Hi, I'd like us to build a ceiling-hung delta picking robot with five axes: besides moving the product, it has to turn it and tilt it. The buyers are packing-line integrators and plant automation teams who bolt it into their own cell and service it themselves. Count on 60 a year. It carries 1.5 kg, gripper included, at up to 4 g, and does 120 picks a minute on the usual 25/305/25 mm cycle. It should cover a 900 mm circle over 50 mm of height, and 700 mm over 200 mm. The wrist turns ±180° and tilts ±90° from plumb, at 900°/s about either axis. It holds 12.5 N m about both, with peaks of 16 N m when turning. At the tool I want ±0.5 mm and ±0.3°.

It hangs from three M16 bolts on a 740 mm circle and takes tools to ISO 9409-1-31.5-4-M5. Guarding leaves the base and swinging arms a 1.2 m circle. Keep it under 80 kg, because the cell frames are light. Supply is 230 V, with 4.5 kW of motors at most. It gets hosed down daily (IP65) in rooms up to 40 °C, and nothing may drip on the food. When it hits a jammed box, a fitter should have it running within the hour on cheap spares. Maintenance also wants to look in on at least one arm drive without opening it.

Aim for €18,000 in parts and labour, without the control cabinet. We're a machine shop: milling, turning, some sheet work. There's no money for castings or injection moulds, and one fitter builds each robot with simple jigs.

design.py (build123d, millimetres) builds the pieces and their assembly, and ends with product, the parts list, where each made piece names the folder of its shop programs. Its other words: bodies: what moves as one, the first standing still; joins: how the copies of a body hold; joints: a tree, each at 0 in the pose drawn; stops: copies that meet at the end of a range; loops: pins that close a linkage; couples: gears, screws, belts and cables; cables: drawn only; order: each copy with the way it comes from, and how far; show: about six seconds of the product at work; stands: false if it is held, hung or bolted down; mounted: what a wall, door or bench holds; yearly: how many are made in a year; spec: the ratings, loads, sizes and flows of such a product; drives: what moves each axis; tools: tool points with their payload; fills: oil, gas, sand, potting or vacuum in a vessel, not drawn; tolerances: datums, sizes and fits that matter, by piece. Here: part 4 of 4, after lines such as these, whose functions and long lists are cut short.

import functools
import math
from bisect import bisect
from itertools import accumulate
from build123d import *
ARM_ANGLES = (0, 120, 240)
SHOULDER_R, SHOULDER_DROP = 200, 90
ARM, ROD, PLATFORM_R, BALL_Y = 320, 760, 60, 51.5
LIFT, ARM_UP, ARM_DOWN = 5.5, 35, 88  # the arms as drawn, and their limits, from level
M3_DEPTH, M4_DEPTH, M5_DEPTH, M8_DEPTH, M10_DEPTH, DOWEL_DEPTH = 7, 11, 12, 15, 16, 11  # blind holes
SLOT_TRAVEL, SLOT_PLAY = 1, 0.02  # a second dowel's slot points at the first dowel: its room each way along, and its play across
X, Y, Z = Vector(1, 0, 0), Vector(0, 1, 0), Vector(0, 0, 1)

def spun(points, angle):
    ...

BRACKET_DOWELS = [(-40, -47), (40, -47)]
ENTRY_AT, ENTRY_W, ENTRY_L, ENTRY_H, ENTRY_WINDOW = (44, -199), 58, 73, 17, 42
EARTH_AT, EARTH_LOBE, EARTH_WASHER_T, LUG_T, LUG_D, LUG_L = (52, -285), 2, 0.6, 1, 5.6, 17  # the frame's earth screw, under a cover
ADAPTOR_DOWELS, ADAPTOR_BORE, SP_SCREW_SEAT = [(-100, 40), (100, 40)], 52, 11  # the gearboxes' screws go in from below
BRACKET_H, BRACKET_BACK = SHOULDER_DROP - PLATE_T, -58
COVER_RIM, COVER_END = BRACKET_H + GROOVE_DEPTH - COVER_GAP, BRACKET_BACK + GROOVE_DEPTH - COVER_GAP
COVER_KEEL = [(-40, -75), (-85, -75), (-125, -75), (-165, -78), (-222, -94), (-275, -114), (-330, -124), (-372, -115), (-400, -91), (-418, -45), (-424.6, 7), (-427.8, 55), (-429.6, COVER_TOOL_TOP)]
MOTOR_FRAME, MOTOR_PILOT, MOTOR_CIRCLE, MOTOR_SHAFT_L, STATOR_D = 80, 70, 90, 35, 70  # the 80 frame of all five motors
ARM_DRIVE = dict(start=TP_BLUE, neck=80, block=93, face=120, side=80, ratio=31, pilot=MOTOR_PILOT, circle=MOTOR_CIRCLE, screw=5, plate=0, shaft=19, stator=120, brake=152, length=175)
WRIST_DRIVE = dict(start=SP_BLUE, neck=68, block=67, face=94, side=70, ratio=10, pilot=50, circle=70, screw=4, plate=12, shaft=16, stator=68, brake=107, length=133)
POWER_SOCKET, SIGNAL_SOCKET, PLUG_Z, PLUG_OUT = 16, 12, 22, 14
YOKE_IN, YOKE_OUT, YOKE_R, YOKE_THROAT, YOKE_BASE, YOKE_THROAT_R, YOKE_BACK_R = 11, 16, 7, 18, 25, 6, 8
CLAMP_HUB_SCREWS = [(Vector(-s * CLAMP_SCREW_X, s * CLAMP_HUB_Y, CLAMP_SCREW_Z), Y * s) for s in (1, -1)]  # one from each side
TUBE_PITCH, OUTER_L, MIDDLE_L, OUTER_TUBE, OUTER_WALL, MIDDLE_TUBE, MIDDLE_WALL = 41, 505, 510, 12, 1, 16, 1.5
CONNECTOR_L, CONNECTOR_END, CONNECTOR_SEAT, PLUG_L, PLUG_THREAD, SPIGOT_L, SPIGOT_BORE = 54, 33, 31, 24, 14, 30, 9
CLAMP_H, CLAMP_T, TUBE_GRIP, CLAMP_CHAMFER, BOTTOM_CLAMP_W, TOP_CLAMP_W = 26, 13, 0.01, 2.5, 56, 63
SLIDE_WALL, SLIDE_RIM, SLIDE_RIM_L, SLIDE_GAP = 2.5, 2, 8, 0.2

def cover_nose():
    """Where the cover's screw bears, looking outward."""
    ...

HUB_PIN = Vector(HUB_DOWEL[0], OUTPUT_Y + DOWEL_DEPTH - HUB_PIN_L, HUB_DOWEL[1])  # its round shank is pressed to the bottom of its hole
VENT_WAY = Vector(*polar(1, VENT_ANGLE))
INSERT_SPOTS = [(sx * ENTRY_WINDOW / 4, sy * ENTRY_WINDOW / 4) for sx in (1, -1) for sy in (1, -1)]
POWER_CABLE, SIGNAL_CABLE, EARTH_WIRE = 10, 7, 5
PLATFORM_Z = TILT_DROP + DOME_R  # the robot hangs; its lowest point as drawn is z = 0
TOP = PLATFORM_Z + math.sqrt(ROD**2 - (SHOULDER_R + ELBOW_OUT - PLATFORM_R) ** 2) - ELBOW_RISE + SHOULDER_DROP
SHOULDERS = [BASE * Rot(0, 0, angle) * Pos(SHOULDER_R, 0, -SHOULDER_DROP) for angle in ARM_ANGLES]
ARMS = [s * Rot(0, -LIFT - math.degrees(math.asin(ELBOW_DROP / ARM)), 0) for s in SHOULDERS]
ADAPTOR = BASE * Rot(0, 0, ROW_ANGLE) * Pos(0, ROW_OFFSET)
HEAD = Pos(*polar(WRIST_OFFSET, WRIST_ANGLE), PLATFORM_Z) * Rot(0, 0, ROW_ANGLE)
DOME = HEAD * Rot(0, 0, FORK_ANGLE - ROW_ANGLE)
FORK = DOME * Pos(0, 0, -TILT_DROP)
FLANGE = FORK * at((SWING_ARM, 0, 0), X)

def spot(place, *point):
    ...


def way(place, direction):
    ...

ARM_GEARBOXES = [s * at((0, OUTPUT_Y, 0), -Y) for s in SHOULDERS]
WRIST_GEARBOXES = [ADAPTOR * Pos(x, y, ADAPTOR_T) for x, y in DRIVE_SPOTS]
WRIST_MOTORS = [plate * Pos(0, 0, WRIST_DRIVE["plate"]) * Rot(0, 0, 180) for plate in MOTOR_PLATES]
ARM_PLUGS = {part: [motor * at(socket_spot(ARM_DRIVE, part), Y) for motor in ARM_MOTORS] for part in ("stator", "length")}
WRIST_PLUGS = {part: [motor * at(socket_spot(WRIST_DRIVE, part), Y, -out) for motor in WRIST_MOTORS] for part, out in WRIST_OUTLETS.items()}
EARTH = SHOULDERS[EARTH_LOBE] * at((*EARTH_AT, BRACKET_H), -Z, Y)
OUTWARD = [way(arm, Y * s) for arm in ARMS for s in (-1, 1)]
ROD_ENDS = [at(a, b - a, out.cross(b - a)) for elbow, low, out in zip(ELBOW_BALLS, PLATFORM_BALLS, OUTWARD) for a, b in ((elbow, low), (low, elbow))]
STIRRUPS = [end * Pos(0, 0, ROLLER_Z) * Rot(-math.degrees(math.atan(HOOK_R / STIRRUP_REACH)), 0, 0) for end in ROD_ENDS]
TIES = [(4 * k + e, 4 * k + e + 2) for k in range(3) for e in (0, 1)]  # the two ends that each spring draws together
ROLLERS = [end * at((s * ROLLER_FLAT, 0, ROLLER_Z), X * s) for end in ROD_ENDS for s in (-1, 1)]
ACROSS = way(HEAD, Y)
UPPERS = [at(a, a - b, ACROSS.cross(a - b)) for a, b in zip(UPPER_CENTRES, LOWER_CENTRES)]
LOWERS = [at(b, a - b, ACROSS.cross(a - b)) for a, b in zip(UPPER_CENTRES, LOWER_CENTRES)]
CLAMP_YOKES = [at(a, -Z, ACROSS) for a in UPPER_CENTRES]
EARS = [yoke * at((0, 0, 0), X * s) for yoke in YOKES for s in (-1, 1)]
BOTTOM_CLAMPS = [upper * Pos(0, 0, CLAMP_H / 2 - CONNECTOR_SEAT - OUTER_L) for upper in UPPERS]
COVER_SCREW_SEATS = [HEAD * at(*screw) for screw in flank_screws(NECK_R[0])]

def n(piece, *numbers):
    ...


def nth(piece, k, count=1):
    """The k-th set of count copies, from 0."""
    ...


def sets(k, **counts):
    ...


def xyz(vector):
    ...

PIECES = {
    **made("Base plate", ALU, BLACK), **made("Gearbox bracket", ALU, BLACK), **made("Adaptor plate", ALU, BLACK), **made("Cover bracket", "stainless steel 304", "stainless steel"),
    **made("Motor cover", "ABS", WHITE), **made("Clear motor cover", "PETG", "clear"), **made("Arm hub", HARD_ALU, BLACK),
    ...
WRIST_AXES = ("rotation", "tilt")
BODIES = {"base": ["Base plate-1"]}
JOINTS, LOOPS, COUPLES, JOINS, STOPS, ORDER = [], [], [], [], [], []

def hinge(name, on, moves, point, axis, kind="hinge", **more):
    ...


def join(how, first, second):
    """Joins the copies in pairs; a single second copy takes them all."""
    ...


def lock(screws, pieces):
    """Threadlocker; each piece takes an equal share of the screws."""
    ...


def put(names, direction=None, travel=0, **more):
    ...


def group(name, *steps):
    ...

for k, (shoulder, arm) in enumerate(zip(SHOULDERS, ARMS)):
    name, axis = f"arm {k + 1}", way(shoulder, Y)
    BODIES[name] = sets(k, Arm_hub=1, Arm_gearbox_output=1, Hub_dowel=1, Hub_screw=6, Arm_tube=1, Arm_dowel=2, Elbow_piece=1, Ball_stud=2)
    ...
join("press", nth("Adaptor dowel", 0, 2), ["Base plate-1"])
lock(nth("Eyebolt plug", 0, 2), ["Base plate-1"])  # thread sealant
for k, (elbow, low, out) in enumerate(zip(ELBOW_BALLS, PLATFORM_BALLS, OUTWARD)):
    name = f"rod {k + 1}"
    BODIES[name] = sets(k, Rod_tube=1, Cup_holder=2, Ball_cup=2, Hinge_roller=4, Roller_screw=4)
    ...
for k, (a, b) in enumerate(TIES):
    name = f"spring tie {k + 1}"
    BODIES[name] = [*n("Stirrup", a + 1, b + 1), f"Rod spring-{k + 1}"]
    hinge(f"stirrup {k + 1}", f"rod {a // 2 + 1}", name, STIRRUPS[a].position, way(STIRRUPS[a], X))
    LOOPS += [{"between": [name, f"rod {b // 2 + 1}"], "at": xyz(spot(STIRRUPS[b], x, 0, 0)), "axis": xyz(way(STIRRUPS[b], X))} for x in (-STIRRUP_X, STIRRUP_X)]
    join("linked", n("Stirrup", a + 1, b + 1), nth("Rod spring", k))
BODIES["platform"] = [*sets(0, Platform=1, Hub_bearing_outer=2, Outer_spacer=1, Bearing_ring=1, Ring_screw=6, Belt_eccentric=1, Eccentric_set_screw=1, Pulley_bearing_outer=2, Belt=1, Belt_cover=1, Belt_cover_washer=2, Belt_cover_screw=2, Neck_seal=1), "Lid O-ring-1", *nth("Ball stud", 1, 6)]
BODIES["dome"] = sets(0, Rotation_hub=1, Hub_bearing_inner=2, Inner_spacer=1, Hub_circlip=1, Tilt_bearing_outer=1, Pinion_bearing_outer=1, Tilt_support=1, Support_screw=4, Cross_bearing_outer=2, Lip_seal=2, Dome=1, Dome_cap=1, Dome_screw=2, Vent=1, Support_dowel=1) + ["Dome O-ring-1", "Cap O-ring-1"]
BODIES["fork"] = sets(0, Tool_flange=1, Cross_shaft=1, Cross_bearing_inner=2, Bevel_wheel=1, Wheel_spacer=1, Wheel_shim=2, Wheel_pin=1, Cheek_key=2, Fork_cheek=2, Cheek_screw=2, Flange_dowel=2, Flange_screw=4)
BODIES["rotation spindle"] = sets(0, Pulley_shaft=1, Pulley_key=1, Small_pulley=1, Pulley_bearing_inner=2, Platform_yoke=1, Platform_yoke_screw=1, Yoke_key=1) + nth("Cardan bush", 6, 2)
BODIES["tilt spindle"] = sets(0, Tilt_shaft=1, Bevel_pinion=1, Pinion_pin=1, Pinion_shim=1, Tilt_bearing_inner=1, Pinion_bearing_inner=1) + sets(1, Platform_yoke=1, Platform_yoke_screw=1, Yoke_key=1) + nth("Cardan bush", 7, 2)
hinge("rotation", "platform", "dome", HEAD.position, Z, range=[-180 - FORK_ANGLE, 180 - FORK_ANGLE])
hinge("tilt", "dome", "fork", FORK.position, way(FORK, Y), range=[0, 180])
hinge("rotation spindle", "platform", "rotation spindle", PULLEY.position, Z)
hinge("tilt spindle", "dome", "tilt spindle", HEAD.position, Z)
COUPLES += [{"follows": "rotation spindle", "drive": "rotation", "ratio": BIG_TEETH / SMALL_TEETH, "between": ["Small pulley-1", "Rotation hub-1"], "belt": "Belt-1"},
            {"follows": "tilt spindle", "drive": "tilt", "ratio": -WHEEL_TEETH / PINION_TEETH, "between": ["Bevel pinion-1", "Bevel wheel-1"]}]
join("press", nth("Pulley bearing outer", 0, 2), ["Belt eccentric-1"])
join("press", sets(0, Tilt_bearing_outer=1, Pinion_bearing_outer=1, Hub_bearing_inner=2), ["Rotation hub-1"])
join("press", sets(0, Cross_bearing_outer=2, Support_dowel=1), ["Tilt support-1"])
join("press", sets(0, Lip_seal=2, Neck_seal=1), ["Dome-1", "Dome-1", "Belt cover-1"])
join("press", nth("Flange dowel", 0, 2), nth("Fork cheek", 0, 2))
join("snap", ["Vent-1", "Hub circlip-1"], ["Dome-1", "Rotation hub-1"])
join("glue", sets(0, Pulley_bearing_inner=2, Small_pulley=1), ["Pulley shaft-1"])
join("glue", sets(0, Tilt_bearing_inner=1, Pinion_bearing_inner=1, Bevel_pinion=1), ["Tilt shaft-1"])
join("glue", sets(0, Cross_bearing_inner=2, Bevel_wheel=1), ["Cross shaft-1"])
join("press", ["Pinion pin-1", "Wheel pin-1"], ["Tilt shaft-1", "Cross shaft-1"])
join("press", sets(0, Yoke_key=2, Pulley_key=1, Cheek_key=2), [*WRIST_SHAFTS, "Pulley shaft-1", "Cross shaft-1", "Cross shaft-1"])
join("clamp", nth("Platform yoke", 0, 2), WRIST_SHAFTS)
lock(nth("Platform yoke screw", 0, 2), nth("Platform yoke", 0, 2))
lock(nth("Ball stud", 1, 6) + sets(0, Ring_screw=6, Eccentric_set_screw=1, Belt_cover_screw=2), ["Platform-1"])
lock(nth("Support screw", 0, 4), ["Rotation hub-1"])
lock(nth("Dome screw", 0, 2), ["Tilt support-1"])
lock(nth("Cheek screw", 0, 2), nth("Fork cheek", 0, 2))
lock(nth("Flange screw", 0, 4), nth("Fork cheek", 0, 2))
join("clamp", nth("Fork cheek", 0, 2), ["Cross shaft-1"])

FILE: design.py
# ---- the two cardan shafts
for k, (name, upper, lower) in enumerate(zip(WRIST_AXES, UPPERS, LOWERS)):
    BODIES[f"{name} rotor"] = sets(k, Wrist_motor_rotor=1, Wrist_gearbox_input=1) + nth("Motor clamp screw", 3 + k)
    BODIES[f"{name} output"] = sets(k, Wrist_gearbox_output=1, Clamp_yoke=1, Yoke_clamp_screw=2, Cardan_bush=2)
    BODIES[f"{name} upper cross"] = [*nth("Cardan cross", k), *nth("Cardan pin", k, 2), *nth("Cardan pin", 2 + k, 2)]
    BODIES[f"{name} outer shaft"] = sets(k, Top_connector=1, Outer_tube=2, Tube_plug=2, Connector_screw=2, Outer_block=2, Bottom_clamp_front=1, Bottom_clamp_back=1, Middle_slide=2, Bottom_clamp_screw=2, Shaft_washer=2) + nth("Shaft washer", 2 + k, 2) + nth("Cardan bush", 2 + k, 2)
    BODIES[f"{name} inner shaft"] = sets(k, Tube_yoke=1, Middle_tube=1, Middle_block=1, Top_clamp_front=1, Top_clamp_back=1, Outer_slide=4, Top_clamp_screw=1) + nth("Shaft washer", 8 + k) + nth("Cardan bush", 4 + k, 2)
    BODIES[f"{name} lower cross"] = [*nth("Cardan cross", 2 + k), *nth("Cardan pin", 4 + k, 2), *nth("Cardan pin", 6 + k, 2)]
    length = (upper.position - lower.position).length
    shortest, longest = CONNECTOR_END + SLIDE_RIM_L + MIDDLE_L + YOKE_BASE, CONNECTOR_SEAT + YOKE_BASE + OUTER_L + MIDDLE_L - 2 * CLAMP_H - SLIDE_RIM_L
    hinge(f"{name} output", "base", f"{name} output", upper.position, Z)
    hinge(f"{name} motor", "base", f"{name} rotor", upper.position, Z)
    hinge(f"{name} upper cardan a", f"{name} output", f"{name} upper cross", upper.position, ACROSS)
    hinge(f"{name} upper cardan b", f"{name} upper cross", f"{name} outer shaft", upper.position, way(upper, X))
    hinge(f"{name} telescope", f"{name} outer shaft", f"{name} inner shaft", BOTTOM_CLAMPS[k].position, way(upper, -Z), "slide", range=[round(shortest - length, 2), round(longest - length, 2)])
    STOPS += [{"joint": f"{name} telescope", "at": end, "between": [f"Outer slide-{4 * k + 1}", f"{other}-{k + 1}"]} for end, other in zip(JOINTS[-1]["range"], ("Top connector", "Bottom clamp front"))]
    hinge(f"{name} lower cardan", f"{name} inner shaft", f"{name} lower cross", lower.position, way(lower, X))
    LOOPS += [{"between": [f"{name} lower cross", f"{name} spindle"], "at": xyz(lower.position + ACROSS * (s * (YOKE_IN + YOKE_OUT) / 2)), "axis": xyz(ACROSS)} for s in (-1, 1)]
    COUPLES.append({"follows": f"{name} motor", "drive": f"{name} output", "ratio": WRIST_DRIVE["ratio"], "between": sets(k, Wrist_gearbox_input=1, Wrist_gearbox_output=1), "unit": True})
    join("clamp", sets(k, Wrist_gearbox_input=1, Clamp_yoke=1), sets(k, Wrist_motor_rotor=1, Wrist_gearbox_output=1))
    join("glue", sets(k, Tube_plug=2, Tube_yoke=1), sets(k, Outer_tube=2, Middle_tube=1))
    lock(nth("Wrist gearbox screw", k, 4), nth("Wrist gearbox housing", k))
    lock(nth("Motor plate screw", k, 4), nth("Wrist gearbox adaptor", k))
    lock(nth("Connector screw", k, 2), nth("Tube plug", k, 2))
    lock(nth("Bottom clamp screw", k, 2), nth("Bottom clamp back", k))
    lock(nth("Top clamp screw", k), nth("Top clamp back", k))
    lock(nth("Yoke clamp screw", k, 2), nth("Clamp yoke", k))
    for j, (yoke, cross) in enumerate((("Clamp yoke", k), ("Top connector", k), ("Tube yoke", 2 + k), ("Platform yoke", 2 + k))):
        join("press", nth("Cardan bush", 2 * j + k, 2), nth(yoke, k))
        join("press", nth("Cardan pin", 2 * j + k, 2), nth("Cardan cross", cross))


# ---- order of assembly
def bushes(yoke):
    """Presses the two bushes of the yoke of that number in from between its ears."""
    return [put(nth("Cardan bush", j), way(EARS[j], -Z), 7) for j in (2 * yoke, 2 * yoke + 1)]


def pins(yoke):
    return [put(nth("Cardan pin", j), way(EARS[j], Z), 14) for j in (2 * yoke, 2 * yoke + 1)]


def drive_steps(kind, k, clamp, place):
    """Screws a motor to its gearbox, and clamps its shaft."""
    back, side = way(place, Z), way(place, -Y)
    return [put(sets(k, **{f"{kind}_motor_{part}": 1 for part in ("housing", "stator", "rotor", "brake", "encoder")}), back, MOTOR_SHAFT_L + 5), put(nth(f"{kind} motor screw", k, 4), back, 25),
            put(nth("Motor clamp screw", clamp), side, 55), put(nth("Access plug", clamp), side, 10)]


def gearbox(kind, k):
    return sets(k, **{f"{kind}_gearbox_{part}": 1 for part in ("housing", "bearing", "output", "adaptor", "input") if f"{kind} gearbox {part}" in PIECES})


ORDER += [put(["Base plate-1"]), put(nth("Bracket dowel", 0, 6), -Z, 20), put(nth("Adaptor dowel", 0, 2), Z, 14), put(nth("Plate seal", 0, 3), -Z, 8), *(put([f"Earth {part}-1"], -Z, 14) for part in ("washer", "lug", "screw"))]
for k, (shoulder, arm) in enumerate(zip(SHOULDERS, ARMS)):
    across, along, cover = way(shoulder, Y), way(arm, X), ["Clear motor cover-1", "Motor cover-1", "Motor cover-2"][k]
    spares = [*nth("Blank insert", 0, 5), "Earth wire insert-1"][2 * k:2 * k + 2]
    ORDER += [group(f"arm drive {k + 1}", put(nth("Gearbox bracket", k)), put(nth("Bracket seal", k), -across, 10), put(gearbox("Arm", k), -across, 90), put(nth("Arm gearbox screw", k, 8), -across, 20), *drive_steps("Arm", k, k, ARM_GEARBOXES[k])),
              put([f"@arm drive {k + 1}"], -Z, 15), put(nth("Bracket washer", k, 4), Z, 5), put(nth("Bracket bolt", k, 4), Z, 45),
              put(sets(k, Power_plug=1, Encoder_plug=1), -Z, 12), put(sets(k, Cable_entry_frame=1, Power_cable_insert=1, Encoder_cable_insert=1), Z, 10), *(put([name], Z, 22) for name in spares), put(nth("Entry screw", k, 4), Z, 28),
              group(f"cover bracket {k + 1}", put(nth("Cover bracket", k)), put(nth("Cover nut", k), way(shoulder * cover_nose(), -Z), 4)), put([f"@cover bracket {k + 1}"], -Z, 10), put(nth("Cover bracket screw", k, 2), -Z, 15),
              put([cover], turn={"at": xyz(spot(shoulder, 0, COVER_END, COVER_KEEL[0][1])), "axis": xyz(way(shoulder, X)), "angle": 1.5}, path=[xyz(across * -6), xyz(Z * -150)]),
              *(put(nth(part, k), way(shoulder * cover_nose(), Z), 14) for part in ("Cover washer", "Cover screw")),
              group(f"elbow {k + 1}", put(nth("Elbow piece", k)), put(nth("Arm dowel", 2 * k + 1), way(arm, -Z), 10)),
              group(f"upper arm {k + 1}", put(nth("Arm hub", k)), put(nth("Hub dowel", k), -across, 14), put(nth("Arm dowel", 2 * k), -across, 10), put(nth("Arm tube", k), along, 55), put([f"@elbow {k + 1}"], along, 35),
                    *(put(nth("Ball stud", j), OUTWARD[j], 16) for j in (2 * k, 2 * k + 1))),
              put([f"@upper arm {k + 1}"], across, 15), put(nth("Hub screw", k, 6), across, 45)]
ORDER += [group("wrist drives", put(["Adaptor plate-1"]), *(step for k in range(2) for step in (put(gearbox("Wrist", k), Z, 55), put(nth("Wrist gearbox screw", k, 4), -Z, 45),
                put(nth("Motor plate", k), Z, 8), put(nth("Motor plate screw", k, 4), Z, 22), *drive_steps("Wrist", k, 3 + k, WRIST_GEARBOXES[k])))),
          put(["@wrist drives"], Z, 20), put(nth("Adaptor washer", 0, 3), -Z, 5), put(nth("Adaptor bolt", 0, 3), -Z, 50),
          put([*n("Power plug", 4, 5), *n("Encoder plug", 4, 5), *n("Brake plug", 1, 2)], way(ADAPTOR, -Y), 12), put(nth("Eyebolt plug", 0, 2), Z, 25)]
# Each shaft is built whole on the bench, where its pins are pressed, and is clamped at both ends.
for k, upper in enumerate(UPPERS):
    up, front = way(upper, Z), way(upper, -Y)
    ORDER += [group(f"middle tube {k + 1}", put(nth("Middle tube", k)), put(nth("Tube yoke", k), -up, 35), put(nth("Middle block", k), up, 30), *bushes(4 + k)),
              *(group(f"outer tube {j + 1}", put(nth("Outer tube", j)), put(nth("Tube plug", j), up, 28), put(nth("Outer block", j), -up, 30)) for j in (2 * k, 2 * k + 1)),
              group(f"clamp yoke {k + 1}", put(nth("Clamp yoke", k)), *bushes(k), *(put(nth("Yoke clamp screw", 2 * k + j), way(CLAMP_YOKES[k], out), 28) for j, (_, out) in enumerate(CLAMP_HUB_SCREWS))),
              group(f"platform yoke {k + 1}", put(nth("Platform yoke", k)), *bushes(6 + k)),
              group(f"shaft {k + 1}", put(nth("Top connector", k)), *bushes(2 + k), *(put([f"@outer tube {j + 1}"], -up, 10) for j in (2 * k, 2 * k + 1)), put(nth("Shaft washer", k, 2), up, 35), put(nth("Connector screw", k, 2), up, 45),
                    put(nth("Bottom clamp back", k), -front, 15), put(nth("Middle slide", 2 * k + 1), front, 25), put(nth("Outer slide", 2 * k + 1, 2), -front, 15), put(nth("Top clamp back", k), -front, 15),
                    put([f"@middle tube {k + 1}"], front, 30), put(nth("Middle slide", 2 * k), front, 15), put(nth("Bottom clamp front", k), front, 15), put(nth("Shaft washer", 2 + k, 2), front, 8), put(nth("Bottom clamp screw", k, 2), front, 28),
                    put(nth("Outer slide", 2 * k, 2), front, 15), put(nth("Top clamp front", k), front, 15), put(nth("Shaft washer", 8 + k), front, 8), put(nth("Top clamp screw", k), front, 30),
                    put(nth("Cardan cross", k), up, 20), *pins(2 + k), put(nth("Cardan cross", 2 + k), -up, 20), *pins(4 + k),
                    put([f"@clamp yoke {k + 1}"], Z, 25), *pins(k), put([f"@platform yoke {k + 1}"], -Z, 25), *pins(6 + k)),
              put([f"@shaft {k + 1}"], -Z, 65)]
SIDE, ROW = way(FORK, Y), way(HEAD, X)
ORDER += [
    group("wheel and spacer", put(["Bevel wheel-1"]), put(["Wheel spacer-1"], -SIDE, 5), *(put(nth("Wheel shim", j), SIDE * s, 5) for j, s in enumerate((-1, 1)))),
    # The wheel is held, lined up and pinned through the dome's open bottom.
    group("tilt gear", put(["Tilt support-1"]), *(put(sets(j, Cross_bearing_outer=1, Cross_bearing_inner=1), SIDE * -s, 8) for j, s in enumerate((-1, 1))), put(["Support dowel-1"], Z, 8), put(["Dome O-ring-1"], Z, 14),
          put(["Dome-1"], -Z, 60), *(put(nth("Dome screw", j), way(DOME, X * s), 12) for j, s in enumerate((-1, 1))), put(["Vent-1"], way(DOME, VENT_WAY), 10),
          put(["@wheel and spacer"], -Z, 55), put(["Cross shaft-1"], SIDE, 100), put(["Wheel pin-1"], -Z, 40), *(put(nth("Lip seal", j), SIDE * s, 22) for j, s in enumerate((-1, 1)))),
    group("hub", put(["Rotation hub-1"]), put(sets(0, Tilt_bearing_outer=1, Tilt_bearing_inner=1), Z, 10), put(sets(0, Pinion_bearing_outer=1, Pinion_bearing_inner=1), -Z, 12),
          put(["Tilt shaft-1"], Z, 70), put(["Pinion shim-1"], -Z, 20), put(["Bevel pinion-1"], -Z, 20), put(["Pinion pin-1"], ROW, 22)),
    group("eccentric", put(["Belt eccentric-1"]), *(put(sets(j, Pulley_bearing_outer=1, Pulley_bearing_inner=1), Z * s, 10) for j, s in enumerate((1, -1))), put(["Pulley shaft-1"], Z, 48)),
    group("belt cover", put(["Belt cover-1"]), put(["Neck seal-1"], -Z, 6)),
    group("cap", put(["Dome cap-1"]), put(["Cap O-ring-1"], Z, 10)),
    group("head", put(["Platform-1"]), *(put(nth("Ball stud", 6 + j), OUTWARD[j], 16) for j in range(6)), put(["Lid O-ring-1"], -Z, 10),
          put(sets(0, Hub_bearing_outer=1, Hub_bearing_inner=1), Z, 26), put(["Outer spacer-1"], Z, 20), put(["Inner spacer-1"], Z, 20), put(sets(1, Hub_bearing_outer=1, Hub_bearing_inner=1), Z, 10),
          put(["Bearing ring-1"], Z, 5), put(nth("Ring screw", 0, 6), Z, 12), put(["@hub"], -Z, 42), put(["Hub circlip-1"], Z, 15),
          put(["@eccentric"], Z, 45), put(["Pulley key-1"], ACROSS, 6), put(["Small pulley-1"], -Z, 20),
          put(["Belt-1"], -Z, 20), put(["Eccentric set screw-1"], -ROW, 8),  # the belt slides onto both pulleys, and is tensioned, in the open
          put(["@belt cover"], -Z, 52), *(put(nth(f"Belt cover {part}", j), way(seat, Z), 12) for j, seat in enumerate(COVER_SCREW_SEATS) for part in ("washer", "screw")),
          put(["@tilt gear"], -Z, 30), put(nth("Support screw", 0, 4), -Z, 75), put(["@cap"], -Z, 12), put(nth("Yoke key", 0, 2), ACROSS, 6),
          put(nth("Cheek key", 0, 2), way(FORK, X), 6), *(put(nth("Fork cheek", j), SIDE * s, 14) for j, s in enumerate((-1, 1))), put(nth("Flange dowel", 0, 2), way(FORK, X), 8),
          put(["Tool flange-1"], way(FORK, X), 10), put(nth("Flange screw", 0, 4), way(FORK, X), 36), put(nth("Cheek screw", 0, 2), -Z, 24)),
    put(["@head"], -Z, 15), put(nth("Platform yoke screw", 0, 2), ACROSS, 20)]
for k, out in enumerate(OUTWARD):
    ends = (2 * k, 2 * k + 1)
    ORDER += [*(group(f"stirrup {e + 1}", put(nth("Stirrup", e)), put(nth("Hinge roller", e, 2), path=[xyz(way(STIRRUPS[e], Y * -8.7)), xyz(way(STIRRUPS[e], Z * 15))])) for e in ends),
              group(f"rod {k + 1}", put(nth("Rod tube", k)), *(step for e in ends for step in (put(nth("Cup holder", e), way(ROD_ENDS[e], -Z), 30), put(nth("Ball cup", e), -out, 10))),
                    *(put([f"@stirrup {e + 1}"], -out, 20) for e in ends), *(put(nth("Roller screw", j), way(ROLLERS[j], Z), 20) for j in range(4 * k, 4 * k + 4))),
              put([f"@rod {k + 1}"], out, 12)]
ORDER += [put(nth("Rod spring", k), in_place="opened") for k in range(len(TIES))]  # each spring is stretched and hooked over its stirrups; no eye is bent open


def move(x, y, drop, rotation, tilt, seconds):
    shoulders = {}
    for k, angle in enumerate(ARM_ANGLES):
        along, across = spun([(x, y)], -angle)[0]
        out, down = along + PLATFORM_R - SHOULDER_R, TOP - SHOULDER_DROP - PLATFORM_Z + drop
        span = math.hypot(out, down)
        swing = math.atan2(down, out) - math.acos((ARM**2 + span**2 + across**2 - ROD**2) / (2 * ARM * span))
        shoulders[f"shoulder {k + 1}"] = round(LIFT + math.degrees(swing), 1) + 0.0
    return {"move": {**shoulders, "rotation": rotation, "tilt": tilt}, "seconds": seconds}


def cable(d, plug, *points):
    """From a motor's plug through points, each with its heading."""
    points = [(spot(plug, -PLUG_OUT, 0, PLUG_Z), way(plug, -X)), *points]
    return {"d": d, "finish": "black rubber", "through": [["base", xyz(point), xyz(heading)] for point, heading in points]}


def arm_cables(d, part, bend, insert):
    """Round each arm motor, and up through the plate to an insert of its entry frame."""
    x, y = ENTRY_AT[0] + insert[0], ENTRY_AT[1] + insert[1]
    return [cable(d, plug, (spot(shoulder, x, *bend), way(shoulder, Vector(0, 1, 1).normalized())), *((spot(shoulder, x, y, z), Z) for z in (BRACKET_H, SHOULDER_DROP + ENTRY_H + 2)))
            for plug, shoulder in zip(ARM_PLUGS[part], SHOULDERS)]


def wrist_cables(d, part, x):
    """Up the side of each wrist motor, to where the cell's cable tray takes them."""
    return [cable(d, plug, (spot(motor, x, MOTOR_FRAME / 2 + PLUG_Z, WRIST_DRIVE["length"] + 12), Z)) for plug, motor in zip(WRIST_PLUGS[part], WRIST_MOTORS)]


def earth_wire():
    """From its lug, over the motor, up through the last insert."""
    shoulder, x, y = SHOULDERS[EARTH_LOBE], ENTRY_AT[0] + INSERT_SPOTS[-1][0], ENTRY_AT[1] + INSERT_SPOTS[-1][1]
    points = [(spot(EARTH, LUG_L, 0, EARTH_WASHER_T + LUG_D / 2), way(EARTH, X)), (spot(shoulder, x, y - 18, BRACKET_H - 18), way(shoulder, Y)), *((spot(shoulder, x, y, z), Z) for z in (BRACKET_H, SHOULDER_DROP + ENTRY_H + 2))]
    return {"d": EARTH_WIRE, "finish": "green rubber", "through": [["base", xyz(point), xyz(heading)] for point, heading in points]}


def slot_band(d, centre, z):
    """A dowel's slot is never narrower than drawn, so that an m6 pin slides in."""
    x, y = centre
    return {"features": [{"at": xyz((x + SLOT_TRAVEL + (d + SLOT_PLAY) / 2, y, z)), "size": [0, SLOT_PLAY]}]}


# Work area of the platform's balls, below the shoulders: 950 across at 600, 1000 across from 630 to 700, 800 across from 590 to 840, 570 across at 925.
# The shafts pass the gearbox brackets and covers everywhere in it.
# At 120 cycles a minute on the 25/305/25 path with 1.5 kg, an arm takes 49 N m rms, 77 N m at peak and 340 degrees a second.
# Its drive then loses about 50 W, which goes through gearbox and bracket into the base plate; the covers have no vents. The robot runs in a guarded cell.
MOTOR_RATED, MOTOR_PEAK, GEARING = 3.18, 9.55, 0.94  # N m of an arm motor; efficiency of its two planetary stages
# In service the arm drives' current is limited to 8.5 A, or 130 N m, which is the gearbox's acceleration torque.
product = {
    "name": "Five-axis delta picker",
    "yearly": 60,
    "pieces": PIECES,
    "bodies": BODIES,
    "joins": JOINS,
    "joints": JOINTS,
    "stops": STOPS,
    "loops": LOOPS,
    "couples": COUPLES,
    "drives": [*({"joint": f"shoulder {k}", "by": [f"Arm motor stator-{k}", f"Arm motor rotor-{k}"], "rated": round(MOTOR_RATED * ARM_DRIVE["ratio"] * GEARING), "peak": round(MOTOR_PEAK * ARM_DRIVE["ratio"] * GEARING), "speed": 580, "brake": True} for k in (1, 2, 3)),
               # The wrist motors could give three times as much; their drives limit the current to what the head bears.
               {"joint": "rotation", "by": ["Wrist motor stator-1", "Wrist motor rotor-1"], "rated": 12.5, "peak": 16, "speed": 900, "brake": True},
               {"joint": "tilt", "by": ["Wrist motor stator-2", "Wrist motor rotor-2"], "rated": 12.5, "peak": 12.5, "speed": 900, "brake": True, "with": "rotation"}],
    "tools": [{"on": "Tool flange-1", "at": xyz(FLANGE.position), "payload_kg": 1.5}],
    # Supply, from a cabinet of its own, which holds five servo drives, the controller and the stop circuit:
    #   230 V AC to the drives, behind a 25 A breaker and a residual current device; the two-channel stop button takes their torque off and drops the brake rail
    #   24 V DC, 3 A, to the five brakes (0.5 A each, one output of each drive); 5 V DC, 0.3 A, from each drive to its encoder
    # Arm motors, drives 1 to 3, 6 A rated and 18 A peak: phases, earth and brake by the power cable (4 x 1.5 + 2 x 0.75 mm2),
    #   the absolute encoder by the shielded encoder cable. Both leave the base at the entry frame above the motor.
    # Wrist motors, drives 4 and 5, 4.5 A rated and 14 A peak: a power cable (4 x 1.5 mm2), a brake cable (2 x 0.75 mm2)
    #   and an encoder cable each, which leave upward beside the motor. No cable passes a moving joint.
    # Each motor is earthed through its power cable, the frame by a 6 mm2 wire to a screw of its own.
    # The cables are drawn as far as they belong to the robot; they run on to the cabinet without a break
    "cables": [*arm_cables(POWER_CABLE, "stator", (-225, -15), INSERT_SPOTS[0]), *arm_cables(SIGNAL_CABLE, "length", (-270, -12), INSERT_SPOTS[1]),
               *wrist_cables(POWER_CABLE, "stator", 28), *wrist_cables(SIGNAL_CABLE, "brake", -22), *wrist_cables(SIGNAL_CABLE, "length", 0), earth_wire()],
    "tolerances": {"Gearbox bracket": slot_band(8, BRACKET_DOWELS[1], BRACKET_H - DOWEL_DEPTH / 2), "Adaptor plate": slot_band(6, ADAPTOR_DOWELS[1], DOWEL_DEPTH / 2),
                   "Arm hub": {"features": [{"at": xyz(HUB_PIN + Y * DOWEL_DEPTH), "size": "H7", "position": 0.04}]}},
    "order": ORDER,
    "show": [move(-340, 0, 130, 0, 90, 1.1), move(-340, 0, 210, 0, 90, 0.5), move(-340, 0, 130, 0, 90, 0.5), move(310, -250, 50, -100, 35, 1.4),
             move(310, -250, 130, -100, 35, 0.5), move(310, -250, 50, -100, 35, 0.5), move(0, 140, 170, 90, 90, 0.9), move(0, 0, 0, 0, 0, 0.9)],
    "fills": [{"in": "Dome-1", "of": "grease", "litres": 0.01}],
    "stands": False,
    "mounted": ["Base plate-1"],
    "spec": {"grams": 70000, "volts": 230, "watts": 4500, "ip": 65, "mates": [["Tool flange-1", "PCD 31.5"], ["Base plate-1", "PCD 740"]],
             "loads": [{"on": "Tool flange-1", "newtons": 60, "way": [0, 0, -1]}, {"joint": "rotation", "newton_metres": 16}, {"joint": "tilt", "newton_metres": 12.5}]},  # the payload at 4 g; the wrist's limits
}
